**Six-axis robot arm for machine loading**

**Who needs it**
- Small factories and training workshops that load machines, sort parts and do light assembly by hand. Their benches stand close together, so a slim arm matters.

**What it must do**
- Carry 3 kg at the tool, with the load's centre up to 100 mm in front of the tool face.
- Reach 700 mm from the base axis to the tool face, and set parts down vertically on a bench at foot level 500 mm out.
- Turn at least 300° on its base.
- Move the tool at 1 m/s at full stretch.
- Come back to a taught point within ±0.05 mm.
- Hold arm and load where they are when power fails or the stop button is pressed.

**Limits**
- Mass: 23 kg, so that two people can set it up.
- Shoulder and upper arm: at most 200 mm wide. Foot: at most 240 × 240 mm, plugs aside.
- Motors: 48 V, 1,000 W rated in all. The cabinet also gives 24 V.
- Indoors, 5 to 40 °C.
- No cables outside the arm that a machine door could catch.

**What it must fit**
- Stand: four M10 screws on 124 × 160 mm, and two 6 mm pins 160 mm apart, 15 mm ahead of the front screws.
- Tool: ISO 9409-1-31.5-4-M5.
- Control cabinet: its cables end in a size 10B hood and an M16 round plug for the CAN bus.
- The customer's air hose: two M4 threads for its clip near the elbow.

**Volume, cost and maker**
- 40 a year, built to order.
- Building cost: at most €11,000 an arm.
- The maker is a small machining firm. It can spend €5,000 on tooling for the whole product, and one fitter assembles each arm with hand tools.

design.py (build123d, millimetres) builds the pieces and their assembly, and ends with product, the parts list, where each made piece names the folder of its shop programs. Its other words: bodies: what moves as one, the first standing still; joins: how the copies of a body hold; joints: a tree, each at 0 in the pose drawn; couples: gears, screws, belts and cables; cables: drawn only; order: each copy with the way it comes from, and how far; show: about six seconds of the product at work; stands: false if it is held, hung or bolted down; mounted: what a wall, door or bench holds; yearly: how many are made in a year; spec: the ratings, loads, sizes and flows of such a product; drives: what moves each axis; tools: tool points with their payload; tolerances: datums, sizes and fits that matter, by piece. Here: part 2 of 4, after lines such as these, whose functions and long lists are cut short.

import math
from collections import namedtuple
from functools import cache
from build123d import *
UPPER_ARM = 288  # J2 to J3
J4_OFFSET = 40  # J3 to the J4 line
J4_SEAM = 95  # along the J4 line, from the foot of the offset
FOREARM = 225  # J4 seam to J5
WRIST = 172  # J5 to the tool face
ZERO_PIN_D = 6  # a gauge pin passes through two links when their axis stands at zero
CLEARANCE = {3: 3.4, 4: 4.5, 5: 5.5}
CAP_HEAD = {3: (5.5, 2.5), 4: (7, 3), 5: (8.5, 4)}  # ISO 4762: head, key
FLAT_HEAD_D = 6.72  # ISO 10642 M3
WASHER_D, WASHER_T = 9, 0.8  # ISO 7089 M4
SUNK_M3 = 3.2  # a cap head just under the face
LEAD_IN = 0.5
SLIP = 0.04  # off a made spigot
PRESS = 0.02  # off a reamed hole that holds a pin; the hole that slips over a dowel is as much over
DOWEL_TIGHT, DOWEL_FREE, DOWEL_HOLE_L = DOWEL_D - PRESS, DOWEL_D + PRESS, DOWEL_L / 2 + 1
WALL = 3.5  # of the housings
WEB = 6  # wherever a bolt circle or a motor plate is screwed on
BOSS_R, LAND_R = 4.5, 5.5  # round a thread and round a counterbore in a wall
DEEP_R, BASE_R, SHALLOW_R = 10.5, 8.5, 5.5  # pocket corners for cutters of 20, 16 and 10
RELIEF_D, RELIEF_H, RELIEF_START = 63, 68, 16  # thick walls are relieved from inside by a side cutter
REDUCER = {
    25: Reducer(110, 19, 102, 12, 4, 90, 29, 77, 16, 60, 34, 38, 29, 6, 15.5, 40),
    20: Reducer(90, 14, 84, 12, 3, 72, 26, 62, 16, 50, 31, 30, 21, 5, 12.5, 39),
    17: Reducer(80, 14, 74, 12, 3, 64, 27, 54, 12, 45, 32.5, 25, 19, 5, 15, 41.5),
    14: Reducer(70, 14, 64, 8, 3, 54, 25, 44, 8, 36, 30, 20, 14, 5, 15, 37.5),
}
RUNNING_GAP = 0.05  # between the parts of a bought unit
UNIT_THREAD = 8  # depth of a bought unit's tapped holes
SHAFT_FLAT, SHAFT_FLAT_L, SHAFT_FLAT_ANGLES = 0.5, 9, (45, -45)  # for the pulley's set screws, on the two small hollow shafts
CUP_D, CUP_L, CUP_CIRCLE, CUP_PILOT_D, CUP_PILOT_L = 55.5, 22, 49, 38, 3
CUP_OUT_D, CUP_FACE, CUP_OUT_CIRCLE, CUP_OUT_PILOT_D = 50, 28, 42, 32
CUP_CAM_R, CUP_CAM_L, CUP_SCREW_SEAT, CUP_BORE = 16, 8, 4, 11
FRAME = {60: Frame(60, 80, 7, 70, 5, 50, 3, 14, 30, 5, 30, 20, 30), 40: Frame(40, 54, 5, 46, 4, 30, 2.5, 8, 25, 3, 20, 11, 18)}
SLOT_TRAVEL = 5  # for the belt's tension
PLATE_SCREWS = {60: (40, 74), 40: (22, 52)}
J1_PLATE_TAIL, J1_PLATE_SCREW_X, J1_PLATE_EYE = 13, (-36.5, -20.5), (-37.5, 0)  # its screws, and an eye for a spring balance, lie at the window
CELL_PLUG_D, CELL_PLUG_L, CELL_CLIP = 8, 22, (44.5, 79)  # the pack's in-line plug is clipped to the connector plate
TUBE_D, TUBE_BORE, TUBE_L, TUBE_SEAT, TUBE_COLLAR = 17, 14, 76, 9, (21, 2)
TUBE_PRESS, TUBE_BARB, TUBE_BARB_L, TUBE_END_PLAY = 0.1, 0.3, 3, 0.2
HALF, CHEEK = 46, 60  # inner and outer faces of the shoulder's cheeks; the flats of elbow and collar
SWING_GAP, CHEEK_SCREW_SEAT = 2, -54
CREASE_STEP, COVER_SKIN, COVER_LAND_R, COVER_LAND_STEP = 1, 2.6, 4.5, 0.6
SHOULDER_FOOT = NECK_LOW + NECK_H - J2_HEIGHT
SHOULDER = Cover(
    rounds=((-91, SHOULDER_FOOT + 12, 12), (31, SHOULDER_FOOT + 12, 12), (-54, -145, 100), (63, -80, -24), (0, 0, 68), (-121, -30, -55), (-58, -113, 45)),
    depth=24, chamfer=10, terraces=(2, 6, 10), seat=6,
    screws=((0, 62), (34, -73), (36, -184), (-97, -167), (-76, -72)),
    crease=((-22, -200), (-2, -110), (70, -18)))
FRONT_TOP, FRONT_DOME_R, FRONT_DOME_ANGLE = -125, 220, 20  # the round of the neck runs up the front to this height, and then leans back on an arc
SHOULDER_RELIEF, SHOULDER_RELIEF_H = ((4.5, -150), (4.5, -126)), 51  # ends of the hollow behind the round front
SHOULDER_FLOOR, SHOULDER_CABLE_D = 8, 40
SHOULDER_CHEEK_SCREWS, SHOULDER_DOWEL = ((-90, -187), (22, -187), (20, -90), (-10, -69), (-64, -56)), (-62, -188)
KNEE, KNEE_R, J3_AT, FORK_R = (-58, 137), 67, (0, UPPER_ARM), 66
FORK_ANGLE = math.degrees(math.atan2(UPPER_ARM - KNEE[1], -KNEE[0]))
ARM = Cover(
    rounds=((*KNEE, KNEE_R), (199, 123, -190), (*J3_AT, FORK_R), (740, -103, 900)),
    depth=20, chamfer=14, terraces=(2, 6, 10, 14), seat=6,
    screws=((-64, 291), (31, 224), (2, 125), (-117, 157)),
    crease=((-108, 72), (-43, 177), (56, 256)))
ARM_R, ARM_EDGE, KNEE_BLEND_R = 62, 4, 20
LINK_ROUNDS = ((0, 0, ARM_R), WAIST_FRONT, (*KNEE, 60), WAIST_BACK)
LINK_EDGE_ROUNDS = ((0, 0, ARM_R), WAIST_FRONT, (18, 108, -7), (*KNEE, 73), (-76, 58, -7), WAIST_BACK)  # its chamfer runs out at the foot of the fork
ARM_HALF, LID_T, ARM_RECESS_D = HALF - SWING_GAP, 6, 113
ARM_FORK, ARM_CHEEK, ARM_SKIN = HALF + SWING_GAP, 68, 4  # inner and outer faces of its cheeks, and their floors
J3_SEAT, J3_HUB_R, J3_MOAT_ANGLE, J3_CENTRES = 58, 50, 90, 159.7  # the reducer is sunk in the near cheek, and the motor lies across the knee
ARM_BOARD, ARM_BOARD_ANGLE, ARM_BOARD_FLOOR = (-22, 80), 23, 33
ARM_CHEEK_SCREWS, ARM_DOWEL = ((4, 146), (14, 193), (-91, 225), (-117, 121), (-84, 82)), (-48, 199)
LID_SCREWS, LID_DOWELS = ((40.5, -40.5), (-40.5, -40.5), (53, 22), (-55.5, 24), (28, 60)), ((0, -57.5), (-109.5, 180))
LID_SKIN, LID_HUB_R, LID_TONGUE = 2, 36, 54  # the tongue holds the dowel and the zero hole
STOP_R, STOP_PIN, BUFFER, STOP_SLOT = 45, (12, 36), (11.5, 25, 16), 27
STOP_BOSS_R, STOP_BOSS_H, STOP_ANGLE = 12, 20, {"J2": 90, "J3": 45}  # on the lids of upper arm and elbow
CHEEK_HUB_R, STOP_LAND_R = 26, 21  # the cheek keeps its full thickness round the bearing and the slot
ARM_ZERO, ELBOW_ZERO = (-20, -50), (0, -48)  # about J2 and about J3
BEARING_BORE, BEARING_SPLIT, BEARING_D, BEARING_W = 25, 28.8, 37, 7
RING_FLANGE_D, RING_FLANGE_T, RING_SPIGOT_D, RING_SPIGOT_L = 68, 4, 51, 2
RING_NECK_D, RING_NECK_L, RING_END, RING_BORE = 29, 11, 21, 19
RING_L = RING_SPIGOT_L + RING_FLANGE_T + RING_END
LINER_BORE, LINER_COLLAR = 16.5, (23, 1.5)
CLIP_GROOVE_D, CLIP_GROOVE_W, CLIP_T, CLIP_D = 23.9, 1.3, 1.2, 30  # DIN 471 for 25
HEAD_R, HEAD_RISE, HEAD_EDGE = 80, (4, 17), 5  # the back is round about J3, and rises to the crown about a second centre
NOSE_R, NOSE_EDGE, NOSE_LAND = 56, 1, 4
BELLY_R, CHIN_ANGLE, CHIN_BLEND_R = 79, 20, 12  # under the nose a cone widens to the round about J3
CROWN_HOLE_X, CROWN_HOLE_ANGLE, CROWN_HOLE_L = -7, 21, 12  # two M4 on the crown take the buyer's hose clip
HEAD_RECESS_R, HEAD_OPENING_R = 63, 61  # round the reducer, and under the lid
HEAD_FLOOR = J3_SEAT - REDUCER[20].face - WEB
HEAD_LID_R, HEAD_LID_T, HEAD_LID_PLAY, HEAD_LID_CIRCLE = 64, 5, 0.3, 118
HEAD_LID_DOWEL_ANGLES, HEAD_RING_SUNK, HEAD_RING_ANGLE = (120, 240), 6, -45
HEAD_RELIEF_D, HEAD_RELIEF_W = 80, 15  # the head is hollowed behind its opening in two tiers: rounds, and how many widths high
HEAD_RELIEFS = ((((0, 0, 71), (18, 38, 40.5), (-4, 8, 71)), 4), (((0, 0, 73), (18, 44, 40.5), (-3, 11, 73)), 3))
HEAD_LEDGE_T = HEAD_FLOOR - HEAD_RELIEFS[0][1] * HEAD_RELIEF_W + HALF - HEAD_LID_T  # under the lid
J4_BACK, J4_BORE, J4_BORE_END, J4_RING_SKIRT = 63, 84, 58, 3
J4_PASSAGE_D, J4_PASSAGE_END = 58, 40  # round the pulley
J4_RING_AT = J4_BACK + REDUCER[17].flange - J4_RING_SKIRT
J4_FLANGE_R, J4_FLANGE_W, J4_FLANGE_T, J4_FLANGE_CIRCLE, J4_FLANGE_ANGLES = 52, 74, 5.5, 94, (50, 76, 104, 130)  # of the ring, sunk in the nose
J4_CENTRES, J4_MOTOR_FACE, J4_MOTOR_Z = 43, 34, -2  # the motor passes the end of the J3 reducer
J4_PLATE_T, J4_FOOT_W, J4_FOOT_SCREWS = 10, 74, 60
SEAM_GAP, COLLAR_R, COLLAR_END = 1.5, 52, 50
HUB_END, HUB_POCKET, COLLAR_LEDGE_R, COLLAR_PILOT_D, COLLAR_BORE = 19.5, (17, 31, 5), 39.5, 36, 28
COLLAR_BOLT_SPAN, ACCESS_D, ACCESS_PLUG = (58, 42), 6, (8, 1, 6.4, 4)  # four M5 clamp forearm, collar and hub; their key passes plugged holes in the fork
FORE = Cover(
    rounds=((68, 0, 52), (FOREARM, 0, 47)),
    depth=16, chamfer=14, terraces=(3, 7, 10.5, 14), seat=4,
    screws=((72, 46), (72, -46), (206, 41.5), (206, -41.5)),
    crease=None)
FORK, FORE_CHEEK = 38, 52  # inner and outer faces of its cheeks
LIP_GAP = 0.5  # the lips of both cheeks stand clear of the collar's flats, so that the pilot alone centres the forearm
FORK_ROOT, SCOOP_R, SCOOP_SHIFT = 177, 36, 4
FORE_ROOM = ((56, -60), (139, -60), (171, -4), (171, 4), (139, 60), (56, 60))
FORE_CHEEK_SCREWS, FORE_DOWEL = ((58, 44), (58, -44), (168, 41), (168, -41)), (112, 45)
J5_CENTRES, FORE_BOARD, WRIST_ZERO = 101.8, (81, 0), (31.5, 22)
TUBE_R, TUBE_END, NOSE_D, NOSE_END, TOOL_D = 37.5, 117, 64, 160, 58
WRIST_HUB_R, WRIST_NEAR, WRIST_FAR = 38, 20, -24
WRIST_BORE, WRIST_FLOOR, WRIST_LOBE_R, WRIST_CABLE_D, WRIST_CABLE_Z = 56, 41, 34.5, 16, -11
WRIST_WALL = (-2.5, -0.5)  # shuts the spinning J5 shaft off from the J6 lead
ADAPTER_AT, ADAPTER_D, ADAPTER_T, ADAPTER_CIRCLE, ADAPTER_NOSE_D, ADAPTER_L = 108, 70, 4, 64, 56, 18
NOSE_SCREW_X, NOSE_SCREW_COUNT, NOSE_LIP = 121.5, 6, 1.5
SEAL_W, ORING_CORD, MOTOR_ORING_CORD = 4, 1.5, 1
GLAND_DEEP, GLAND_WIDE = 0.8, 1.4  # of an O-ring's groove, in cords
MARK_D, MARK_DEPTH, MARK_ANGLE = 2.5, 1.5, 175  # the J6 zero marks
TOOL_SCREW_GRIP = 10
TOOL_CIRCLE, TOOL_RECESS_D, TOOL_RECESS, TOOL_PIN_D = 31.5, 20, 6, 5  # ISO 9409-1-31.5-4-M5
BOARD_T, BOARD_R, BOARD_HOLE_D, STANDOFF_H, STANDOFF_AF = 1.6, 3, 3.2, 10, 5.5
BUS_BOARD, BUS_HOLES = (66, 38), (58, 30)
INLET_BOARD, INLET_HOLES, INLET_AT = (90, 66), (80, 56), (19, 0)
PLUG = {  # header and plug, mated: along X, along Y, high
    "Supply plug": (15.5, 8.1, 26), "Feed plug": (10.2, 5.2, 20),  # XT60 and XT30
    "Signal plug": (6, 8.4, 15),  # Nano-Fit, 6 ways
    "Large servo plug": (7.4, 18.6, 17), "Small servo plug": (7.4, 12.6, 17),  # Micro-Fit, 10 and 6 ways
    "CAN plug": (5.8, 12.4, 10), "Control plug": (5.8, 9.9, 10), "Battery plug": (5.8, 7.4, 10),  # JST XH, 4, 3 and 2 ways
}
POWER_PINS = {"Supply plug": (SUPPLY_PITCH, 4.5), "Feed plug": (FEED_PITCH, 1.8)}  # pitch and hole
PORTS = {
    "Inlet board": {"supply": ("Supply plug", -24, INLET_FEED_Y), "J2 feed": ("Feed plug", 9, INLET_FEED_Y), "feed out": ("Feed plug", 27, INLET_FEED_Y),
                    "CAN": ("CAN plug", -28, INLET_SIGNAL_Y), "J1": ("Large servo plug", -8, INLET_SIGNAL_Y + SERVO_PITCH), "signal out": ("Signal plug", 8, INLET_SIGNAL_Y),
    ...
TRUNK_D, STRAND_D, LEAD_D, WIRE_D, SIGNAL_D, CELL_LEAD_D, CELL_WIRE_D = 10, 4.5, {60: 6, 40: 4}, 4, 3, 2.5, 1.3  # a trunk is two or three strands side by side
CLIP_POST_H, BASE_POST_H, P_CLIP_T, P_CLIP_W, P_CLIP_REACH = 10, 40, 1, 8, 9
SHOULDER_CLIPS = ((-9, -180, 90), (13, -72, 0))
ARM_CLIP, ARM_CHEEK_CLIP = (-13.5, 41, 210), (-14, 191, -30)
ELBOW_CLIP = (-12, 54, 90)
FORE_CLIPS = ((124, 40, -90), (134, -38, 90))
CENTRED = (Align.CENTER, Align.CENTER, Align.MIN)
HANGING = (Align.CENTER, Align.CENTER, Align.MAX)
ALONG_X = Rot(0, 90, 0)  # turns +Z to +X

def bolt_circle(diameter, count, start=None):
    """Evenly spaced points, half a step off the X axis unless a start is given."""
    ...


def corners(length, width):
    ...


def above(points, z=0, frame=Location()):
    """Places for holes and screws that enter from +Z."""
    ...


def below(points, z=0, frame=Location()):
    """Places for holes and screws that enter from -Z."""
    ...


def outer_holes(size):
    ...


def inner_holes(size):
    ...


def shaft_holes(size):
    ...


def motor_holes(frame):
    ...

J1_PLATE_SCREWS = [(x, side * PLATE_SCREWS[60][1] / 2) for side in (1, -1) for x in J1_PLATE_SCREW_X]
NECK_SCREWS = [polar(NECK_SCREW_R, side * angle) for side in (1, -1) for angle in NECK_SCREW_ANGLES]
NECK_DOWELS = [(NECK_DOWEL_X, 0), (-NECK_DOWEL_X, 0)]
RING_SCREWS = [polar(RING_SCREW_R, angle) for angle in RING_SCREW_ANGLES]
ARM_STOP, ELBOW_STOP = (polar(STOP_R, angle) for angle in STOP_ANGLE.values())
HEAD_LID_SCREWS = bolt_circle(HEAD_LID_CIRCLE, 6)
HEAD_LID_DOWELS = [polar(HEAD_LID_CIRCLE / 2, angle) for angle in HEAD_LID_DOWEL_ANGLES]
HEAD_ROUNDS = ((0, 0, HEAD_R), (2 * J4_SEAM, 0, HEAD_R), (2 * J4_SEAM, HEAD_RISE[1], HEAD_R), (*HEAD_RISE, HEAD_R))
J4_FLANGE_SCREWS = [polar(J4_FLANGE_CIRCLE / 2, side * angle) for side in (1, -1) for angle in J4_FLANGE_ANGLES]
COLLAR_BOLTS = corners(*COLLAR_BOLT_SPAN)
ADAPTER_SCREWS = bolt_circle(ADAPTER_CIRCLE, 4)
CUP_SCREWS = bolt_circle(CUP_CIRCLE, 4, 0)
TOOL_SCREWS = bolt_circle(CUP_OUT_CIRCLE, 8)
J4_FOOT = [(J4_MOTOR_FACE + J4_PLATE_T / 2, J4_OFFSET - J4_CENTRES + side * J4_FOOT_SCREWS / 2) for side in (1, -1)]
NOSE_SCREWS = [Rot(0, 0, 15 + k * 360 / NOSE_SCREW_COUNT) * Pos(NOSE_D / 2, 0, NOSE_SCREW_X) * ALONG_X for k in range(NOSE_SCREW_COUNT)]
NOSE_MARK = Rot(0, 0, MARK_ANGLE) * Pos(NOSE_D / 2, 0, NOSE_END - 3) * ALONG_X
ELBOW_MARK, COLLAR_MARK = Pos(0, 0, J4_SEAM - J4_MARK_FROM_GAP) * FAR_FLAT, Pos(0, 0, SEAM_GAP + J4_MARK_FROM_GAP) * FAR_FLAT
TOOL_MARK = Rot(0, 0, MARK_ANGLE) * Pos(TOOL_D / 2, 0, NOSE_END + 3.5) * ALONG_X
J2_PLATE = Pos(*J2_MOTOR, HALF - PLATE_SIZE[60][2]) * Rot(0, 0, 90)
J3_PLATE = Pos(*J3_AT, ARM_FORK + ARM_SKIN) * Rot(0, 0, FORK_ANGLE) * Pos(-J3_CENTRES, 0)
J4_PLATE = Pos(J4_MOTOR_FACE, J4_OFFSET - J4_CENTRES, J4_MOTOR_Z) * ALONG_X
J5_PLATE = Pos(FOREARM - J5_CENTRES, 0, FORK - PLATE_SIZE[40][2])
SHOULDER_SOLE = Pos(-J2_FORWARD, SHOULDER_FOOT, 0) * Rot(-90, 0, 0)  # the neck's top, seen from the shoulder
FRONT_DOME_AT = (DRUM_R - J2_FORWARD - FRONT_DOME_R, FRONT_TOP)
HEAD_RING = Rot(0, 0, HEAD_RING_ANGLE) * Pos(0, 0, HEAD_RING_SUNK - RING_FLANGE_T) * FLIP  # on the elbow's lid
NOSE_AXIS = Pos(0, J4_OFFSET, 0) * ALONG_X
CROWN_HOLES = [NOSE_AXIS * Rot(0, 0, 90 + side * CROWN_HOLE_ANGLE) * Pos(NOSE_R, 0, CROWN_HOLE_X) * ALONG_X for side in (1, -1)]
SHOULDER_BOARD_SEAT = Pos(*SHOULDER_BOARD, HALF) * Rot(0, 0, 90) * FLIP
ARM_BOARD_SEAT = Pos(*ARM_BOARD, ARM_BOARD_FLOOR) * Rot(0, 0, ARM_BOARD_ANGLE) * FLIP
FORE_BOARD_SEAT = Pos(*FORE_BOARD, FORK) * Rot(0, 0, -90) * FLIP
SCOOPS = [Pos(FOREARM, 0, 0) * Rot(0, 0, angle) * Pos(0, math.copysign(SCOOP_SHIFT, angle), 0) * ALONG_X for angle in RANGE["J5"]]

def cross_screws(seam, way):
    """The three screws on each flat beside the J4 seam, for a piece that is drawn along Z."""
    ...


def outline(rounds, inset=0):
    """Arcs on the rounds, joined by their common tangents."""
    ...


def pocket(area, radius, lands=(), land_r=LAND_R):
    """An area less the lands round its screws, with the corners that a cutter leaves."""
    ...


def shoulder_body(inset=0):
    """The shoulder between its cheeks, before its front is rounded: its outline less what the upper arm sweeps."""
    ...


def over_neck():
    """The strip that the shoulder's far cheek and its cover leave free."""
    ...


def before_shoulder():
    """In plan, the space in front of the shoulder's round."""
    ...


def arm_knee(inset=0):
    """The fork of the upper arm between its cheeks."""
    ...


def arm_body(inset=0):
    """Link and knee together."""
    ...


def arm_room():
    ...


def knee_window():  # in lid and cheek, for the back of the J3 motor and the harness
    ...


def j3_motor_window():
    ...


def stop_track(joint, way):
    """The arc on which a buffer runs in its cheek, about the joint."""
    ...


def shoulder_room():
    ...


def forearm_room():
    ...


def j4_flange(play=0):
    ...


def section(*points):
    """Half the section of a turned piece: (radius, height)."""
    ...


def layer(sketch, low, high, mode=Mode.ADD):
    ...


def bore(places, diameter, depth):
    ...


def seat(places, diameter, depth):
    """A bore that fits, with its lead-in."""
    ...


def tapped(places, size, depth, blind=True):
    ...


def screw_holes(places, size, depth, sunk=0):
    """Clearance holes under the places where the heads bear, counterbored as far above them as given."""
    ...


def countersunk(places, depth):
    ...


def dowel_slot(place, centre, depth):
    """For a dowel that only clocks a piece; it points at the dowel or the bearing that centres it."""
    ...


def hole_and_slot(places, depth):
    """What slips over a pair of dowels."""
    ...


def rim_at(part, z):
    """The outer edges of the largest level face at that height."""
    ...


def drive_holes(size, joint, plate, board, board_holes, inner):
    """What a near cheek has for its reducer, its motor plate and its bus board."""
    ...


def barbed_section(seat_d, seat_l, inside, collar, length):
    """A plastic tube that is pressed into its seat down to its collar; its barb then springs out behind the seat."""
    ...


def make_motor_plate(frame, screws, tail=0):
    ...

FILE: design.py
def make_j1_motor_plate():
    return make_motor_plate(60, J1_PLATE_SCREWS, J1_PLATE_TAIL)


def make_large_motor_plate():
    return make_motor_plate(60, corners(*PLATE_SCREWS[60]))


def make_small_motor_plate():
    return make_motor_plate(40, corners(*PLATE_SCREWS[40]))


def make_shoulder_housing():
    front = Pos(0, FRONT_TOP, 0) * before_shoulder()
    with BuildPart() as housing:
        layer(shoulder_body(), -HALF, HALF)
        extrude(front, FRONT_TOP - SHOULDER_FOOT, dir=(0, -1, 0), mode=Mode.SUBTRACT)
        revolve(front, Axis((*FRONT_DOME_AT, 0), (0, 0, 1)), FRONT_DOME_ANGLE, mode=Mode.SUBTRACT)
        layer(outline(SHOULDER.rounds), HALF, CHEEK)
        layer(shoulder_room(), -HALF, HALF, Mode.SUBTRACT)
        layer(outline(tuple((*end, RELIEF_D / 2) for end in SHOULDER_RELIEF)), -SHOULDER_RELIEF_H / 2, SHOULDER_RELIEF_H / 2, Mode.SUBTRACT)
        layer(pocket(outline(SHOULDER.rounds, WALL), SHALLOW_R, SHOULDER.screws, BOSS_R), HALF + WEB, CHEEK, Mode.SUBTRACT)
        drive_holes(25, "J2", J2_PLATE, SHOULDER_BOARD_SEAT, BUS_HOLES, HALF)
        tapped(above(SHOULDER.screws, CHEEK), 3, 8)
        tapped(below(SHOULDER_CHEEK_SCREWS, -HALF), 4, 10)
        bore(below([SHOULDER_DOWEL], -HALF), DOWEL_TIGHT, DOWEL_HOLE_L)
        tapped(below(NECK_SCREWS, 0, SHOULDER_SOLE), 5, SHOULDER_FLOOR + 2, blind=False)
        hole_and_slot(below(NECK_DOWELS, 0, SHOULDER_SOLE), DOWEL_HOLE_L)
        bore(below([(0, 0)], 0, SHOULDER_SOLE), SHOULDER_CABLE_D, SHOULDER_FLOOR + 4)
    return housing.part


def cheek_features(fork, centre, track, faces, lands, bearing_end, screws, dowel, zero):
    """What the far cheeks of shoulder and upper arm share. Each slides over its bearing, which centres it, and one dowel clocks it."""
    outer, floor, inner, sole = faces
    with BuildSketch() as field:
        add(outline(fork.rounds, WALL))
        with Locations(centre):
            Circle(CHEEK_HUB_R, mode=Mode.SUBTRACT)
            SlotArc(track, 2 * STOP_LAND_R, mode=Mode.SUBTRACT)
    with BuildSketch() as slot:  # its ends are the hard stops
        with Locations(centre):
            SlotArc(track, STOP_SLOT)
    layer(pocket(field.sketch, SHALLOW_R, lands), outer, floor, Mode.SUBTRACT)
    layer(slot.sketch, outer, inner, Mode.SUBTRACT)
    seat(above([centre], inner), BEARING_D, inner - bearing_end + LEAD_IN)
    bore(above([centre], inner), BEARING_D - 2, inner - outer)
    screw_holes(below(screws, CHEEK_SCREW_SEAT), 4, CHEEK, sunk=CHEEK)
    dowel_slot(Pos(*dowel, sole), Pos(*centre), DOWEL_HOLE_L)
    bore(above([zero], inner, Pos(*centre)), ZERO_PIN_D, inner - outer)
    tapped(below(fork.screws, outer), 3, 8)


def make_shoulder_cheek():
    lands, posts = (*SHOULDER.screws, *SHOULDER_CHEEK_SCREWS, SHOULDER_DOWEL), tuple(clip[:2] for clip in SHOULDER_CLIPS)
    with BuildPart() as cheek:
        layer(outline(SHOULDER.rounds), -CHEEK, -HALF)
        layer(over_neck(), -CHEEK, -HALF, Mode.SUBTRACT)
        layer(pocket(offset(shoulder_room(), -WALL, mode=Mode.PRIVATE), DEEP_R, lands + posts, LAND_R + 1), -CHEEK, -HALF, Mode.SUBTRACT)
        cheek_features(SHOULDER, (0, 0), stop_track("J2", 1), (-CHEEK, -HALF - WEB, -HALF, -HALF), lands,
                       LID_T - ARM_HALF - RING_NECK_L - BEARING_W, SHOULDER_CHEEK_SCREWS, SHOULDER_DOWEL, ARM_ZERO)
        tapped(above(posts, -HALF), 3, WEB, blind=False)
    return cheek.part


def lowered_field(crease):
    """The part of a cover's face that lies a step lower, in front of its crease."""
    with BuildSketch() as field:
        with BuildLine():
            ThreePointArc(*crease)
            Polyline(crease[-1], (2 * ARM_R, crease[-1][1]), (2 * ARM_R, crease[0][1]), crease[0])
        make_face()
    return field.sketch


@cache
def make_cover(fork):
    with BuildPart() as cover:
        layer(outline(fork.rounds), 0, fork.depth)
        chamfer(rim_at(cover, fork.depth), fork.chamfer)
        if fork.crease:
            with BuildPart(mode=Mode.SUBTRACT) as field:
                layer(lowered_field(fork.crease), fork.depth - CREASE_STEP, fork.depth + CREASE_STEP)
                chamfer(rim_at(field, fork.depth - CREASE_STEP), 1.5 * CREASE_STEP)
        for k, inset in enumerate(fork.terraces):  # the inside follows the chamfer in steps
            room = pocket(outline(fork.rounds, inset), SHALLOW_R, fork.screws, COVER_LAND_R + k * COVER_LAND_STEP)
            layer(room, 0, fork.depth - fork.chamfer + inset - COVER_SKIN, Mode.SUBTRACT)
        screw_holes(above(fork.screws, fork.seat), 3, fork.seat, sunk=fork.depth)
    return cover.part


def make_cable_cover(fork):  # the mirror image of the belt cover
    with BuildPart() as cover:
        add(make_cover(fork))
        mirror(about=Plane.XY, mode=Mode.REPLACE)
    return cover.part


def make_shoulder_belt_cover():
    return make_cover(SHOULDER)


def make_shoulder_cable_cover():
    with BuildPart() as cover:
        add(make_cable_cover(SHOULDER))
        layer(over_neck(), -SHOULDER.depth, 0, Mode.SUBTRACT)
    return cover.part


# ---- Upper arm ----
def make_upper_arm():
    rim, j2, j3 = LID_T - ARM_HALF, REDUCER[25], REDUCER[20]
    face, belt_floor = HALF - j2.face, ARM_FORK + ARM_SKIN
    with BuildPart() as bevel:
        layer(outline(LINK_EDGE_ROUNDS, -1), rim, ARM_HALF + 1)
        chamfer(rim_at(bevel, ARM_HALF + 1), ARM_EDGE + 2)
    with BuildSketch() as motor_bay:
        add(arm_knee(WALL))
        with Locations(Pos(*ARM_BOARD) * Rot(0, 0, ARM_BOARD_ANGLE) * Pos(0, BUS_BOARD[1] / 2 + 1)):
            Rectangle(UPPER_ARM, UPPER_ARM, align=(Align.CENTER, Align.MAX), mode=Mode.SUBTRACT)
    with BuildSketch() as belt_bay:  # up to the hub of the reducer
        add(outline(ARM.rounds, WALL))
        with Locations(Pos(*J3_AT) * Rot(0, 0, FORK_ANGLE)):
            Circle(J3_HUB_R, mode=Mode.SUBTRACT)
            with Locations((-J3_HUB_R / 2, 0)):
                Rectangle(2 * J3_HUB_R, 4 * J3_HUB_R, align=(Align.MIN, Align.CENTER), mode=Mode.SUBTRACT)
    with BuildSketch() as moat:  # beyond the hub; it leaves a rib at each end
        wall_r = FORK_R - WALL
        with Locations(Pos(*J3_AT) * Rot(0, 0, FORK_ANGLE)):
            SlotArc(Edge.make_circle((wall_r + J3_HUB_R) / 2, start_angle=-J3_MOAT_ANGLE, end_angle=J3_MOAT_ANGLE), wall_r - J3_HUB_R)
    with BuildPart() as arm:
        layer(arm_body(), rim, ARM_HALF)
        add(bevel.part, mode=Mode.INTERSECT)
        layer(arm_knee(), rim, ARM_FORK)
        layer(outline(ARM.rounds), ARM_FORK, ARM_CHEEK)
        layer(arm_room(), rim, face - WEB, Mode.SUBTRACT)
        layer(pocket(arm_room(), DEEP_R - 0.1, [(0, 0)], ARM_RECESS_D / 2 + WALL), face - WEB, ARM_BOARD_FLOOR, Mode.SUBTRACT)
        layer(pocket(motor_bay.sketch, DEEP_R, (*LID_DOWELS, *ARM_CHEEK_SCREWS), BOSS_R), ARM_BOARD_FLOOR, belt_floor - WEB, Mode.SUBTRACT)
        layer(pocket(outline(ARM.rounds, WALL), SHALLOW_R, ARM.screws, BOSS_R), J3_SEAT + WEB, ARM_CHEEK, Mode.SUBTRACT)
        for bay in (pocket(belt_bay.sketch, SHALLOW_R, ARM.screws, BOSS_R), moat.sketch):
            layer(bay, belt_floor, J3_SEAT + WEB, Mode.SUBTRACT)
        # The link takes the J2 reducer, and is bolted to its output
        bore(above([(0, 0)], ARM_HALF), ARM_RECESS_D, ARM_HALF - face)
        seat(above([(0, 0)], face), j2.pilot_d, WEB)
        screw_holes(below(inner_holes(25), face - WEB), j2.screw, WEB)
        # The near cheek carries the J3 reducer and its motor
        seat(below([J3_AT], ARM_FORK), j3.d + 2, J3_SEAT - ARM_FORK)
        bore(below([J3_AT], J3_SEAT), j3.pilot_d, WEB)
        tapped(below(outer_holes(20), J3_SEAT, Pos(*J3_AT)), j3.screw, WEB, blind=False)
        layer(j3_motor_window(), belt_floor - WEB, belt_floor, Mode.SUBTRACT)
        tapped(above(corners(*PLATE_SCREWS[60]), 0, J3_PLATE), 4, WEB, blind=False)
        tapped(above(corners(*BUS_HOLES), 0, ARM_BOARD_SEAT), 3, 7)
        tapped(above(ARM.screws, ARM_CHEEK), 3, 8)
        tapped(below(LID_SCREWS, rim), 3, 9)
        tapped(below(ARM_CHEEK_SCREWS, rim), 4, 11)
        bore(below(LID_DOWELS, rim), DOWEL_TIGHT, DOWEL_HOLE_L)
    return arm.part


def make_upper_arm_lid():
    with BuildSketch() as boss:  # seats the stop pin and a clip
        add(outline(((*ARM_STOP, STOP_BOSS_R), (*ARM_CLIP[:2], LAND_R))))
        Circle(RING_FLANGE_D / 2 + LEAD_IN, mode=Mode.SUBTRACT)
    with BuildSketch() as field:  # round the hub of the support ring and that boss
        add(outline(LINK_ROUNDS, WALL))
        add(arm_knee(), mode=Mode.SUBTRACT)
        add(outline(((0, 0, LID_HUB_R), (*ARM_STOP, STOP_BOSS_R + 2), (*ARM_CLIP[:2], LAND_R + 2))), mode=Mode.SUBTRACT)
        Rectangle(LID_TONGUE, ARM_R, align=(Align.CENTER, Align.MAX), mode=Mode.SUBTRACT)
    with BuildPart() as lid:
        layer(arm_body(), 0, LID_T)
        chamfer(rim_at(lid, 0), LEAD_IN)
        layer(knee_window(), 0, LID_T, Mode.SUBTRACT)
        layer(pocket(field.sketch, SHALLOW_R, LID_SCREWS), LID_SKIN, LID_T, Mode.SUBTRACT)
        layer(boss.sketch, LID_T, STOP_BOSS_H)
        seat(above([(0, 0)], LID_T), RING_NECK_D, LID_T)
        tapped(above(RING_SCREWS, LID_T), 3, LID_T, blind=False)
        screw_holes(below(LID_SCREWS, SUNK_M3), 3, LID_T, sunk=SUNK_M3)
        screw_holes(below(ARM_CHEEK_SCREWS), 4, LID_T)
        hole_and_slot(above(LID_DOWELS, LID_T), LID_T)
        bore(below([ARM_DOWEL]), DOWEL_TIGHT, LID_T)
        bore(above([ARM_ZERO], LID_T), ZERO_PIN_D, LID_T)
        bore(above([ARM_STOP], STOP_BOSS_H), STOP_PIN[0] - 1.5 * PRESS, STOP_BOSS_H)
        tapped(above([ARM_CLIP[:2]], STOP_BOSS_H), 3, 8)
    return lid.part


def make_upper_arm_cheek():
    with BuildPart() as cheek:
        layer(outline(ARM.rounds), -ARM_CHEEK, -ARM_FORK)
        layer(arm_knee(), -ARM_FORK, -ARM_HALF)
        layer(knee_window(), -ARM_CHEEK, -ARM_HALF, Mode.SUBTRACT)
        cheek_features(ARM, J3_AT, stop_track("J3", -1), (-ARM_CHEEK, -ARM_FORK - ARM_SKIN, -ARM_FORK, -ARM_HALF), (*ARM.screws, *ARM_CHEEK_SCREWS),
                       HEAD_RING.position.Z - HALF - RING_NECK_L - BEARING_W, ARM_CHEEK_SCREWS, ARM_DOWEL, ELBOW_ZERO)
        tapped(above([ARM_CHEEK_CLIP[:2]], -ARM_HALF), 3, ARM_FORK + ARM_SKIN - ARM_HALF, blind=False)
    return cheek.part


def make_upper_arm_belt_cover():
    return make_cover(ARM)


def make_upper_arm_cable_cover():
    return make_cable_cover(ARM)


def support_ring_section():
    inner, spigot, neck, journal = RING_BORE / 2, (RING_SPIGOT_D - SLIP) / 2, (RING_NECK_D - SLIP) / 2, (BEARING_BORE + 0.01) / 2
    back, groove = -RING_FLANGE_T - RING_SPIGOT_L, RING_NECK_L + BEARING_W
    return section((inner, back), (spigot - LEAD_IN, back), (spigot, back + LEAD_IN), (spigot, -RING_FLANGE_T), (RING_FLANGE_D / 2, -RING_FLANGE_T), (RING_FLANGE_D / 2, 0),
                   (neck, 0), (neck, RING_NECK_L - LEAD_IN), (neck - LEAD_IN, RING_NECK_L), (journal, RING_NECK_L), (journal, groove), (CLIP_GROOVE_D / 2, groove),
                   (CLIP_GROOVE_D / 2, groove + CLIP_GROOVE_W), (journal, groove + CLIP_GROOVE_W), (journal, RING_END - LEAD_IN), (journal - LEAD_IN, RING_END),
                   (inner + LEAD_IN, RING_END), (inner, RING_END - LEAD_IN))


def make_support_ring():  # the hollow far journal of J2, J3 and J5
    with BuildPart() as ring:
        revolve(support_ring_section(), Axis.Z)
        screw_holes(above(RING_SCREWS), 3, RING_FLANGE_T)
    return ring.part


def cable_liner_section():
    return barbed_section(RING_BORE, RING_L, LINER_BORE, LINER_COLLAR, RING_L + TUBE_BARB_L + LEAD_IN)


def make_cable_liner():  # keeps the harness off the edges of a support ring
    with BuildPart() as liner:
        revolve(cable_liner_section(), Axis.Z)
    return liner.part


# ---- Elbow ----
@cache
def elbow_skin():
    """Flat at the sides and round about J3 at the back; crown, chin and belly are round about the J4 line."""
    j4_line, lip = Axis((0, J4_OFFSET, 0), (1, 0, 0)), (J4_SEAM - NOSE_LAND, J4_OFFSET - NOSE_R)
    with BuildSketch() as under:
        Polygon((-J4_SEAM, -BELLY_R), (-J4_SEAM, -2 * HEAD_R), (J4_SEAM, -2 * HEAD_R), (J4_SEAM, lip[1]), lip,
                (0, lip[1] - lip[0] * math.tan(math.radians(CHIN_ANGLE))), (0, -BELLY_R), align=None)
        Circle(BELLY_R, mode=Mode.SUBTRACT)
        fillet([vertices().sort_by_distance(near)[0] for near in ((BELLY_R, lip[1]), lip)], CHIN_BLEND_R)
    with BuildSketch() as over:
        with Locations((0, J4_OFFSET + NOSE_R)):
            Rectangle(2 * J4_SEAM, NOSE_R, align=(Align.CENTER, Align.MIN))
    with BuildPart() as skin:
        layer(outline(HEAD_ROUNDS), -HALF, HALF)
        chamfer([*rim_at(skin, HALF), *rim_at(skin, -HALF)], HEAD_EDGE)
        split(bisect_by=Plane.YZ.offset(J4_SEAM), keep=Keep.BOTTOM)
        for waste in (under, over):
            revolve(waste.sketch.rotate(j4_line, -90), j4_line, 180, mode=Mode.SUBTRACT)
    return skin.part


def head_opening():
    with BuildSketch() as shape:
        Circle(HEAD_OPENING_R)
    return pocket(shape.sketch, BASE_R, HEAD_LID_SCREWS + HEAD_LID_DOWELS, BOSS_R)


def make_elbow_housing():
    unit, ledge = REDUCER[20], HEAD_LID_T - HALF
    with BuildPart() as housing:
        add(elbow_skin())
        chamfer(faces().filter_by(Plane.YZ).sort_by(Axis.X)[-1].edges(), NOSE_EDGE)
        # Inside: open to the far side, under a sunk lid
        bore(below([(0, 0)], -HALF), 2 * (HEAD_LID_R + HEAD_LID_PLAY), HEAD_LID_T)
        layer(head_opening(), ledge, HEAD_FLOOR, Mode.SUBTRACT)
        for rounds, widths in HEAD_RELIEFS:
            layer(outline(rounds), HEAD_FLOOR - widths * HEAD_RELIEF_W, HEAD_FLOOR, Mode.SUBTRACT)
        tapped(below(HEAD_LID_SCREWS, ledge), 3, HEAD_LEDGE_T, blind=False)
        bore(below(HEAD_LID_DOWELS, ledge), DOWEL_TIGHT, HEAD_LEDGE_T)
        # The floor is bolted to the output of the J3 reducer, and carries the J4 motor
        bore(above([(0, 0)], HALF), 2 * HEAD_RECESS_R, HALF - HEAD_FLOOR - WEB)
        seat(above([(0, 0)], HEAD_FLOOR + WEB), unit.pilot_d, WEB)
        screw_holes(below(inner_holes(20), HEAD_FLOOR), unit.screw, WEB)
        tapped(below(J4_FOOT, HEAD_FLOOR), 4, WEB, blind=False)
        tapped(below([ELBOW_CLIP[:2]], HEAD_FLOOR), 3, WEB, blind=False)
        # The nose takes the J4 reducer in its ring
        seat(above([(0, 0)], J4_SEAM, NOSE_AXIS), J4_BORE, J4_SEAM - J4_RING_AT + LEAD_IN)
        extrude(NOSE_AXIS * Pos(0, 0, J4_SEAM) * j4_flange(LEAD_IN), -J4_FLANGE_T, mode=Mode.SUBTRACT)
        tapped(above(J4_FLANGE_SCREWS, J4_SEAM - J4_FLANGE_T, NOSE_AXIS), 3, 9)
        bore(above([(0, 0)], J4_SEAM, NOSE_AXIS), REDUCER[17].d + 1, J4_SEAM - J4_BORE_END)
        bore(above([(0, 0)], J4_BORE_END, NOSE_AXIS), J4_PASSAGE_D, J4_BORE_END - J4_PASSAGE_END)
        bore([NOSE_AXIS * ELBOW_MARK], MARK_D, MARK_DEPTH)
        tapped(CROWN_HOLES, 4, CROWN_HOLE_L, blind=False)
        countersunk([NOSE_AXIS * place for place in cross_screws(J4_SEAM, -1)], 10)
    return housing.part


def make_elbow_lid():  # carries the far journal and the stop pin of J3
    with BuildPart() as lid:
        Cylinder(HEAD_LID_R, HEAD_LID_T, align=CENTRED)
        chamfer(rim_at(lid, 0), LEAD_IN)
        layer(outline(((0, 0, LID_HUB_R + 3), (*ELBOW_STOP, STOP_BOSS_R + 1))), HEAD_LID_T, HEAD_RING_SUNK + WEB)
        with Locations(ELBOW_STOP):
            Cylinder(STOP_BOSS_R, STOP_BOSS_H, align=CENTRED)
        bore(below([(0, 0)]), RING_FLANGE_D + 1, HEAD_RING_SUNK)
        seat(below([(0, 0)], HEAD_RING_SUNK), RING_SPIGOT_D, WEB)
        tapped(above(RING_SCREWS, -RING_FLANGE_T, HEAD_RING), 3, WEB, blind=False)
        screw_holes(below(HEAD_LID_SCREWS, SUNK_M3), 3, HEAD_LID_T, sunk=SUNK_M3)
        hole_and_slot(below(HEAD_LID_DOWELS), HEAD_LID_T)
        bore(below([ELBOW_ZERO]), ZERO_PIN_D, HEAD_LID_T)
        bore(below([ELBOW_STOP]), STOP_PIN[0] - 1.5 * PRESS, STOP_BOSS_H)
    return lid.part


def make_j4_motor_plate():  # stands on edge on the elbow's floor; the slots in its feet set the belt's tension
    frame, sole = FRAME[40], J4_MOTOR_Z - HEAD_FLOOR
    half = frame.side / 2
    with BuildPart() as plate:
        with BuildSketch():
            with Locations((sole, 0)):
                Rectangle(half + 1 - sole, 2 * half, align=(Align.MIN, Align.CENTER))
                Rectangle(WEB, J4_FOOT_W, align=(Align.MIN, Align.CENTER))
            fillet([v for v in vertices() if abs(v.Y) < half + 1], 3)
        extrude(amount=J4_PLATE_T)
        seat(below([(0, 0)]), frame.pilot_d, J4_PLATE_T)
        tapped(below(motor_holes(40)), frame.screw, J4_PLATE_T, blind=False)
        extrude(j4_foot_slots(), WEB, dir=(1, 0, 0), mode=Mode.SUBTRACT)
    return plate.part


def j4_foot_slots():
    with BuildSketch(Plane.XY.offset(HEAD_FLOOR)) as shape:
        with Locations(*J4_FOOT):
            SlotCenterToCenter(SLOT_TRAVEL, CLEARANCE[4], rotation=90)
    return J4_PLATE.inverse() * shape.sketch


def j4_ring_section():
    unit = REDUCER[17]
    outer, inner, length = (J4_BORE - SLIP) / 2, unit.inner_d / 2 + 0.5, J4_SEAM - J4_RING_AT
    return section((unit.d / 2 + LEAD_IN, 0), (outer - LEAD_IN, 0), (outer, LEAD_IN), (outer, length - J4_FLANGE_T), (J4_FLANGE_R, length - J4_FLANGE_T), (J4_FLANGE_R, length),
                   (inner, length), (inner, J4_RING_SKIRT), (unit.d / 2, J4_RING_SKIRT), (unit.d / 2, LEAD_IN))


def make_j4_ring():  # holds the J4 reducer in the elbow's nose; its flange takes the load, and the cross screws clock it
    length = J4_SEAM - J4_RING_AT
    with BuildSketch() as waste:
        Circle(2 * J4_FLANGE_R)
        add(j4_flange(), mode=Mode.SUBTRACT)
    with BuildPart() as ring:
        revolve(j4_ring_section(), Axis.Z)
        layer(waste.sketch, length - J4_FLANGE_T, length, Mode.SUBTRACT)
        screw_holes(above(J4_FLANGE_SCREWS, length - SUNK_M3), 3, J4_FLANGE_T - SUNK_M3, sunk=SUNK_M3)
        tapped(below(outer_holes(17), J4_RING_SKIRT), 3, 7)
        tapped(cross_screws(length, -1), 3, 20, blind=False)
    return ring.part

# ---- Forearm; its round pieces are drawn along Z from the J4 seam ----
def j4_hub_section():
    unit = REDUCER[17]
    face, outer = J4_BACK + unit.face - J4_SEAM, (J4_BORE - SLIP) / 2
    pilot_end, shaft_end = face + unit.pilot - unit.face + 0.5, face + unit.front - unit.face + 1
    return section((unit.pilot_d / 2 + LEAD_IN, face), (unit.inner_d / 2, face), (unit.inner_d / 2, SEAM_GAP), (outer, SEAM_GAP), (outer, HUB_END - LEAD_IN), (outer - LEAD_IN, HUB_END),
                   (TUBE_D / 2 + LEAD_IN, HUB_END), (TUBE_D / 2, HUB_END - LEAD_IN), (TUBE_D / 2, shaft_end), (unit.shaft_d / 2 + 1, shaft_end), (unit.shaft_d / 2 + 1, pilot_end),
                   (unit.pilot_d / 2, pilot_end), (unit.pilot_d / 2, face + LEAD_IN))


def make_j4_hub():
    face = J4_BACK + REDUCER[17].face - J4_SEAM
    with BuildPart() as hub:
        revolve(j4_hub_section(), Axis.Z)
        with BuildSketch(Plane.XY.offset(HUB_POCKET[2])):
            Circle(HUB_POCKET[1])
            Circle(HUB_POCKET[0], mode=Mode.SUBTRACT)
        extrude(amount=HUB_END, mode=Mode.SUBTRACT)
        screw_holes(above(inner_holes(17), face + WEB), 3, WEB, sunk=HUB_END)
        tapped(above(COLLAR_BOLTS, HUB_END), 5, HUB_END - SEAM_GAP, blind=False)
        tapped(cross_screws(0, 1), 3, 24, blind=False)
    return hub.part


def j4_collar_section():
    inner, pilot = J4_BORE / 2, (COLLAR_PILOT_D - SLIP) / 2
    return section((inner + LEAD_IN, SEAM_GAP), (COLLAR_R - LEAD_IN, SEAM_GAP), (COLLAR_R, SEAM_GAP + LEAD_IN), (COLLAR_R, COLLAR_END - 2), (COLLAR_R - 2, COLLAR_END), (pilot, COLLAR_END),
                   (pilot, COLLAR_END + 3 - LEAD_IN), (pilot - LEAD_IN, COLLAR_END + 3), (COLLAR_BORE / 2, COLLAR_END + 3), (COLLAR_BORE / 2, COLLAR_END - WEB),
                   (COLLAR_LEDGE_R, COLLAR_END - WEB), (COLLAR_LEDGE_R, HUB_END), (inner, HUB_END), (inner, SEAM_GAP + LEAD_IN))


def make_j4_collar():
    with BuildPart() as collar:
        revolve(j4_collar_section(), Axis.Z)
        Box(2 * HALF, 4 * COLLAR_R, 4 * COLLAR_END, mode=Mode.INTERSECT)
        screw_holes(above(COLLAR_BOLTS, COLLAR_END), 5, WEB)
        countersunk(cross_screws(0, 1), 10)
        bore([COLLAR_MARK], MARK_D, MARK_DEPTH)
    return collar.part


def forearm_slice(start, end, inset=0):
    with BuildSketch() as shape:
        add(outline(FORE.rounds, inset))
        with Locations((start, 0)):
            Rectangle(end - start, 4 * COLLAR_R, align=(Align.MIN, Align.CENTER), mode=Mode.INTERSECT)
    return shape.sketch


def make_forearm_body():
    back = ALONG_X * Pos(0, 0, COLLAR_END)
    with BuildPart() as body:
        layer(outline(FORE.rounds), HALF + LIP_GAP, FORE_CHEEK)
        layer(forearm_slice(COLLAR_END, 2 * FOREARM), FORK, HALF + LIP_GAP)
        layer(forearm_slice(COLLAR_END, FORK_ROOT), -HALF, FORK)
        with Locations(*SCOOPS):  # room for the wrist tube at the ends of J5
            Cylinder(SCOOP_R, FOREARM / 2, align=CENTRED, mode=Mode.SUBTRACT)
        layer(forearm_room(), -HALF, FORK, Mode.SUBTRACT)
        layer(pocket(forearm_slice(COLLAR_END + WALL, 2 * FOREARM, WALL), SHALLOW_R, FORE.screws, BOSS_R), FORK + WEB, FORE_CHEEK, Mode.SUBTRACT)
        drive_holes(14, "J5", J5_PLATE, FORE_BOARD_SEAT, BUS_HOLES, FORK)
        seat(below([(0, 0)], 0, back), COLLAR_PILOT_D, WEB)
        screw_holes(below(COLLAR_BOLTS, 0, back), 5, WEB)
        bore(above(COLLAR_BOLTS, FORK_ROOT, ALONG_X), ACCESS_D, FORK_ROOT - FORE_ROOM[1][0])
        tapped(above(FORE.screws, FORE_CHEEK), 3, 8)
        tapped(below(FORE_CHEEK_SCREWS, -HALF), 3, 9)
        bore(below([FORE_DOWEL], -HALF), DOWEL_TIGHT, DOWEL_HOLE_L)
    return body.part


def make_forearm_cheek():  # centred and clocked like the other two
    posts, zero = tuple(clip[:2] for clip in FORE_CLIPS), (FOREARM + WRIST_ZERO[0], WRIST_ZERO[1])
    lugs = [(x, y + math.copysign(outward, y)) for x, y in posts for outward in (0, LAND_R)]
    with BuildPart() as cheek:
        layer(outline(FORE.rounds), -FORE_CHEEK, -HALF - LIP_GAP)
        layer(forearm_slice(COLLAR_END + LIP_GAP, 2 * FOREARM), -HALF - LIP_GAP, -HALF)
        layer(forearm_slice(FORK_ROOT + 0.3, 2 * FOREARM), -HALF, -FORK)
        layer(pocket(forearm_room(), DEEP_R + 0.5, (*FORE.screws, FORE_DOWEL, *lugs), LAND_R + 1), -FORE_CHEEK, -HALF, Mode.SUBTRACT)
        layer(pocket(forearm_slice(FORK_ROOT + WALL, 2 * FOREARM, WALL), SHALLOW_R, (*FORE.screws, zero), LAND_R), -FORE_CHEEK, -FORK - WALL, Mode.SUBTRACT)
        with Locations((FOREARM, 0, -FORE_CHEEK)):
            Cylinder(BEARING_D / 2 + WALL - 0.5, FORE_CHEEK - FORK, align=CENTRED)
        seat(above([(FOREARM, 0)], -FORK), BEARING_D, RING_FLANGE_T + RING_NECK_L + BEARING_W + LEAD_IN - WRIST_FAR - FORK)
        bore(above([(FOREARM, 0)], -FORK), BEARING_D - 2, FORE_CHEEK - FORK)
        screw_holes(below(FORE_CHEEK_SCREWS, SUNK_M3 - FORE_CHEEK), 3, FORE_CHEEK - HALF, sunk=SUNK_M3)
        dowel_slot(Pos(*FORE_DOWEL, -HALF), Pos(FOREARM, 0), FORE_CHEEK - HALF)
        bore(above([zero], -FORK), ZERO_PIN_D, FORE_CHEEK - FORK)
        tapped(below(FORE.screws + posts, -FORE_CHEEK), 3, FORE_CHEEK - FORK, blind=False)
    return cheek.part


def make_forearm_cover():  # the same piece covers the belt and, turned over, the harness
    return make_cover(FORE)


# ---- Wrist; drawn along Z from J5, with the near side toward -X ----
def wrist_body_section():
    return section((0, -WRIST_HUB_R), (TUBE_R, -WRIST_HUB_R), (TUBE_R, TUBE_END - LEAD_IN), (TUBE_R - LEAD_IN, TUBE_END), (ADAPTER_D / 2 + LEAD_IN, TUBE_END),
                   (ADAPTER_D / 2, TUBE_END - LEAD_IN), (ADAPTER_D / 2, ADAPTER_AT), (WRIST_BORE / 2, ADAPTER_AT), (WRIST_BORE / 2, WRIST_FLOOR), (0, WRIST_FLOOR))


def make_wrist_body():
    unit, side = REDUCER[14], ALONG_X.inverse()
    face, shoulder = FORK - unit.face, WRIST_HUB_R
    with BuildSketch() as lobes:  # room for the driver on the motor's flank
        Circle(WRIST_LOBE_R)
    with BuildPart() as body:
        revolve(wrist_body_section(), Axis.Z)
        layer(pocket(lobes.sketch, BASE_R, ADAPTER_SCREWS, 3.5), WRIST_FLOOR, ADAPTER_AT, Mode.SUBTRACT)
        with BuildSketch(Plane(side)):  # round about J5
            Circle(WRIST_HUB_R)
            Rectangle(TUBE_END, 2 * WRIST_HUB_R, align=(Align.MIN, Align.CENTER))
        extrude(amount=2 * TUBE_R, both=True, mode=Mode.INTERSECT)
        with Locations(*above([(0, 0)], WRIST_NEAR, side), *below([(0, 0)], WRIST_FAR, side)):
            Box(2 * shoulder, 4 * TUBE_R, TUBE_R, align=CENTRED, mode=Mode.SUBTRACT)
        bore(above([(0, 0)], WRIST_NEAR, side), unit.inner_d + 2, WRIST_NEAR - face)
        seat(above([(0, 0)], face, side), unit.pilot_d, unit.pilot - unit.face + 0.5)
        bore(above([(0, 0)], face, side), unit.shaft_d + 3, face - WRIST_WALL[1])
        seat(below([(0, 0)], WRIST_FAR, side), RING_SPIGOT_D, WRIST_WALL[0] - WRIST_FAR)
        screw_holes(below(inner_holes(14), face - WEB, side), 3, WEB, sunk=face - WEB - WRIST_WALL[0])
        tapped(below(RING_SCREWS, WRIST_FAR, side), 3, 8)
        bore(below([WRIST_ZERO], WRIST_FAR, side), ZERO_PIN_D, 5)
        tapped(above(ADAPTER_SCREWS, ADAPTER_AT), 3, 8)
        bore(above([(-WRIST_CABLE_Z, 0)], WRIST_FLOOR), WRIST_CABLE_D, WRIST_FLOOR - RING_SPIGOT_D / 2 + 2)
    return body.part


def j6_adapter_section():
    flange, nose, motor, cup = (ADAPTER_D - SLIP) / 2, (ADAPTER_NOSE_D - SLIP) / 2, FRAME[40].pilot_d / 2, CUP_PILOT_D / 2
    gland, floor = cup + GLAND_WIDE * ORING_CORD, ADAPTER_L - GLAND_DEEP * ORING_CORD
    motor_gland, motor_floor = motor + GLAND_WIDE * MOTOR_ORING_CORD, GLAND_DEEP * MOTOR_ORING_CORD
    return section((motor_gland, 0), (flange - LEAD_IN, 0), (flange, LEAD_IN), (flange, ADAPTER_T), (nose, ADAPTER_T), (nose, ADAPTER_L - LEAD_IN), (nose - LEAD_IN, ADAPTER_L),
                   (gland, ADAPTER_L), (gland, floor), (cup, floor), (cup, ADAPTER_L - CUP_PILOT_L - 0.5),
                   (motor, ADAPTER_L - CUP_PILOT_L - 0.5), (motor, motor_floor), (motor_gland, motor_floor))


def make_j6_adapter():  # between the J6 motor and its reducer
    with BuildPart() as adapter:
        revolve(j6_adapter_section(), Axis.Z)
        screw_holes(above(ADAPTER_SCREWS, ADAPTER_T), 3, ADAPTER_T)
        screw_holes(below(CUP_SCREWS, CUP_SCREW_SEAT), 3, ADAPTER_L, sunk=CUP_SCREW_SEAT)
        tapped(below(motor_holes(40)), 4, 7)
        tapped([Pos(0, 0, -ADAPTER_AT) * place for place in NOSE_SCREWS], 3, 9)
    return adapter.part


def nose_sleeve_section():
    inner, outer, lip = ADAPTER_NOSE_D / 2, NOSE_D / 2, ADAPTER_D / 2 - 0.2
    return section((inner + LEAD_IN, TUBE_END - NOSE_LIP), (lip, TUBE_END - NOSE_LIP), (lip, TUBE_END), (outer, TUBE_END), (outer, NOSE_END - LEAD_IN), (outer - LEAD_IN, NOSE_END),
                   (TOOL_D / 2 + LEAD_IN, NOSE_END), (TOOL_D / 2, NOSE_END - LEAD_IN), (TOOL_D / 2, NOSE_END - SEAL_W - LEAD_IN), (inner, NOSE_END - SEAL_W - LEAD_IN),
                   (inner, TUBE_END - NOSE_LIP + LEAD_IN))


def make_nose_sleeve():
    with BuildPart() as sleeve:
        revolve(nose_sleeve_section(), Axis.Z)
        countersunk(NOSE_SCREWS, (NOSE_D - ADAPTER_NOSE_D) / 2 + 1)
        bore([NOSE_MARK], MARK_D, MARK_DEPTH)
    return sleeve.part


def tool_flange_section():
    face, shank, head = ADAPTER_AT + ADAPTER_L + CUP_FACE, CUP_OUT_D / 2, TOOL_D / 2
    pilot, recess = CUP_OUT_PILOT_D / 2, TOOL_RECESS_D / 2
    gland, floor = pilot + GLAND_WIDE * ORING_CORD, face + GLAND_DEEP * ORING_CORD
    return section((0, face + CUP_PILOT_L + 0.5), (pilot, face + CUP_PILOT_L + 0.5), (pilot, floor), (gland, floor), (gland, face), (shank - 0.5, face), (shank, face + 1),
                   (shank, NOSE_END + 0.7), (head, NOSE_END + 0.7), (head, WRIST - 1), (head - 1, WRIST), (recess + LEAD_IN, WRIST), (recess, WRIST - LEAD_IN),
                   (recess, WRIST - TOOL_RECESS), (0, WRIST - TOOL_RECESS))


def make_tool_flange():
    with BuildPart() as flange:
        revolve(tool_flange_section(), Axis.Z)
        screw_holes(above(TOOL_SCREWS, ADAPTER_AT + ADAPTER_L + CUP_FACE + TOOL_SCREW_GRIP), 3, TOOL_SCREW_GRIP, sunk=WRIST - NOSE_END)
        tapped(above(bolt_circle(TOOL_CIRCLE, 4), WRIST), 5, 9)
        bore(above([(0, TOOL_CIRCLE / 2)], WRIST), TOOL_PIN_D, 7)
        bore([TOOL_MARK], MARK_D, MARK_DEPTH)
    return flange.part


# ---- Boards ----
def make_board(name, size=BUS_BOARD, holes=BUS_HOLES):
    with BuildPart() as board:
        with BuildSketch():
            RectangleRounded(*size, BOARD_R)
        extrude(amount=BOARD_T)
        bore(above(corners(*holes), BOARD_T), BOARD_HOLE_D, BOARD_T)
        for plug, x, y in PORTS[name].values():
            if plug in POWER_PINS:
                pitch, hole_d = POWER_PINS[plug]
                bore(above([(x + side * pitch / 2, y) for side in (1, -1)], BOARD_T), hole_d, BOARD_T)
    return board.part


def make_inlet_board():
    return make_board("Inlet board", INLET_BOARD, INLET_HOLES)


def make_shoulder_board():
    return make_board("Shoulder board")


def make_upper_arm_board():
    return make_board("Upper arm board")


def make_forearm_board():
    return make_board("Forearm board")


# ---- Bought parts: pilots, bolt circles and shafts to their catalogue sizes but for screw heads and connectors ----
# Their bodies are plain outlines, without balls, lips, windings or reducer teeth
@cache
def make_cap_screw(size, length):  # ISO 4762
    head, key = CAP_HEAD[size]
    tip = 0.12 * size
    with BuildPart() as screw:
        revolve(section((0, -length), (size / 2 - tip, -length), (size / 2, tip - length), (size / 2, 0), (head / 2, 0), (head / 2, 0.9 * size), (head / 2 - 0.1 * size, size), (0, size)), Axis.Z)
        with BuildSketch(Plane.XY.offset(size)):
            RegularPolygon(key / 2, 6, major_radius=False)
        extrude(amount=-0.55 * size, mode=Mode.SUBTRACT)
    return screw.part


@cache
def make_flat_screw(length):  # ISO 10642 M3
    with BuildPart() as screw:
        revolve(section((0, -length), (1.2, -length), (1.5, 0.3 - length), (1.5, 1.5 - FLAT_HEAD_D / 2), (FLAT_HEAD_D / 2, 0), (0, 0)), Axis.Z)
        with BuildSketch():
            RegularPolygon(1, 6, major_radius=False)
        extrude(amount=-1.3, mode=Mode.SUBTRACT)
    return screw.part


@cache
def make_set_screw(size, length):  # ISO 4026
    with BuildPart() as screw:
        revolve(section((0, -length), (0.38 * size, -length), (size / 2, 0.12 * size - length), (size / 2, 0), (0, 0)), Axis.Z)
        with BuildSketch():
            RegularPolygon(size / 4, 6, major_radius=False)
        extrude(amount=-0.39 * length, mode=Mode.SUBTRACT)
    return screw.part


@cache
def make_dowel(diameter, length):  # ISO 2338 and 8734
    with BuildPart() as pin:
        Cylinder(diameter / 2, length, align=CENTRED)
        chamfer(pin.edges().filter_by(GeomType.CIRCLE), diameter / 10)
    return pin.part


@cache
def make_ring(inside, outside, width):  # washers, bearing rings, buffers and the lip seal
    with BuildPart() as ring:
        Cylinder(outside / 2, width, align=CENTRED)
        Cylinder(inside / 2, width, align=CENTRED, mode=Mode.SUBTRACT)
    return ring.part


def make_access_plug():
    head, thick, shank_d, shank_l = ACCESS_PLUG
    with BuildPart() as plug:
        Cylinder(head / 2, thick, align=CENTRED)
        Cylinder(shank_d / 2, shank_l, align=HANGING)
        chamfer(rim_at(plug, -shank_l), LEAD_IN)
    return plug.part


def make_cell_plug():  # plug and socket, mated; along Y
    with BuildPart() as plug:
        Cylinder(CELL_PLUG_D / 2, CELL_PLUG_L, rotation=(90, 0, 0))
        chamfer(plug.edges().filter_by(GeomType.CIRCLE), 1)
    return plug.part


def make_circlip():  # DIN 471
    with BuildPart() as clip:
        add(make_ring(CLIP_GROOVE_D, CLIP_D, CLIP_T))
        Box(CLIP_D, 2, 2 * CLIP_T, align=(Align.MIN, Align.CENTER, Align.MIN), mode=Mode.SUBTRACT)
    return clip.part


def make_o_ring(inside, cord):
    with BuildPart() as ring:
        Torus((inside + cord) / 2, cord / 2)
    return ring.part


@cache
def make_standoff(height):  # M3, male and female
    with BuildPart() as post:
        with BuildSketch():
            RegularPolygon(STANDOFF_AF / 2, 6, major_radius=False)
        extrude(amount=height)
        Cylinder(3 / 2, WEB, align=HANGING)
        bore(above([(0, 0)], height), 3, WEB)
    return post.part


@cache
def make_p_clip(cable_d):  # the cable runs along Y
    with BuildPart() as clip:
        with BuildSketch(Plane.XZ):
            with Locations((-P_CLIP_W / 2, 0)):
                Rectangle(P_CLIP_W / 2 + P_CLIP_REACH, P_CLIP_T, align=Align.MIN)
            with Locations((P_CLIP_REACH, cable_d / 2 + P_CLIP_T)):
                Circle(cable_d / 2 + P_CLIP_T)
                Circle(cable_d / 2, mode=Mode.SUBTRACT)
        extrude(amount=P_CLIP_W / 2, both=True)
        screw_holes(above([(0, 0)], P_CLIP_T), 3, P_CLIP_T)
    return clip.part


def make_earth_lug():  # ring terminal; the wire leaves along -X
    with BuildPart() as lug:
        Cylinder(WASHER_D / 2, WASHER_T, align=CENTRED)
        Box(WASHER_D + 3, WIRE_D + 1, WASHER_T, align=(Align.MAX, Align.CENTER, Align.MIN))
        with Locations((-WASHER_D - 3, 0, WIRE_D / 2 + 0.5)):
            Cylinder(WIRE_D / 2 + 0.4, 6, rotation=(0, 90, 0), align=CENTRED)
        screw_holes(above([(0, 0)], WASHER_T), 4, WASHER_T)
    return lug.part


@cache
def make_port(name):  # a header on its board and the plug in it, drawn as one
    width, length, height = PLUG[name]
    with BuildPart() as port:
        Box(width, length, 0.55 * height, align=CENTRED)
        Box(width - 1, length - 1, height, align=CENTRED)
        if length > width:  # the latch
            with Locations((0.5 - width / 2, 0, 0.4 * height)):
                Box(1.5, 4, 0.55 * height, align=(Align.MAX, Align.CENTER, Align.MIN))
    return port.part


def roller_race(radius, z, gap):
    """The V of a crossed roller bearing."""
    return (radius + gap, z - 2 - gap), (radius + 2 + gap, z - gap), (radius + 2 + gap, z + gap + 1), (radius + gap, z + 3 + gap)


@cache
def make_flexspline(size):  # with the outer race and the back plate of a hollow unit
    u, gap = REDUCER[size], RUNNING_GAP
    with BuildPart() as part:
        revolve(section((u.shaft_d / 2 + gap, -u.boss), (u.pilot_d / 2 - LEAD_IN, -u.boss), (u.pilot_d / 2, LEAD_IN - u.boss), (u.pilot_d / 2, 0), (u.d / 2, 0), (u.d / 2, u.flange),
                        (u.inner_d / 2 + gap, u.flange), *reversed(roller_race(u.inner_d / 2, u.flange / 2 + 1, gap)), (u.inner_d / 2 + gap, WALL), (u.shaft_d / 2 + gap, WALL)), Axis.Z)
        screw_holes(above(outer_holes(size), u.flange), u.screw, u.flange)
    return part.part


@cache
def make_circular_spline(size):  # with the inner race and the front plate
    u, gap = REDUCER[size], RUNNING_GAP
    cam = u.pilot_d / 2 + gap
    with BuildPart() as part:
        revolve(section((cam, WALL + gap), (u.inner_d / 2, WALL + gap), *roller_race(u.inner_d / 2, u.flange / 2 + 1, 0), (u.inner_d / 2, u.face), (u.pilot_d / 2, u.face),
                        (u.pilot_d / 2, u.pilot - LEAD_IN), (u.pilot_d / 2 - LEAD_IN, u.pilot), (u.shaft_d / 2 + gap, u.pilot), (u.shaft_d / 2 + gap, u.flange + gap), (cam, u.flange + gap)), Axis.Z)
        bore(above(inner_holes(size), u.face), u.screw, UNIT_THREAD)
    return part.part


@cache
def make_wave_generator(size):  # on its hollow shaft
    u = REDUCER[size]
    shaft, cam = u.shaft_d / 2, u.pilot_d / 2
    with BuildPart() as part:
        revolve(section((u.bore / 2, -u.back), (shaft, -u.back), (shaft, WALL + RUNNING_GAP), (cam, WALL + RUNNING_GAP), (cam, u.flange), (shaft, u.flange), (shaft, u.front), (u.bore / 2, u.front)), Axis.Z)
        if size >= 20:
            bore(below(shaft_holes(size), -u.back) + above(shaft_holes(size), u.front), 3, UNIT_THREAD)
        else:
            with Locations(*[Rot(0, 0, angle) * Pos(shaft - SHAFT_FLAT, 0, -u.back) for angle in SHAFT_FLAT_ANGLES]):
                Box(shaft, shaft, SHAFT_FLAT_L, align=(Align.MIN, Align.CENTER, Align.MIN), mode=Mode.SUBTRACT)
    return part.part
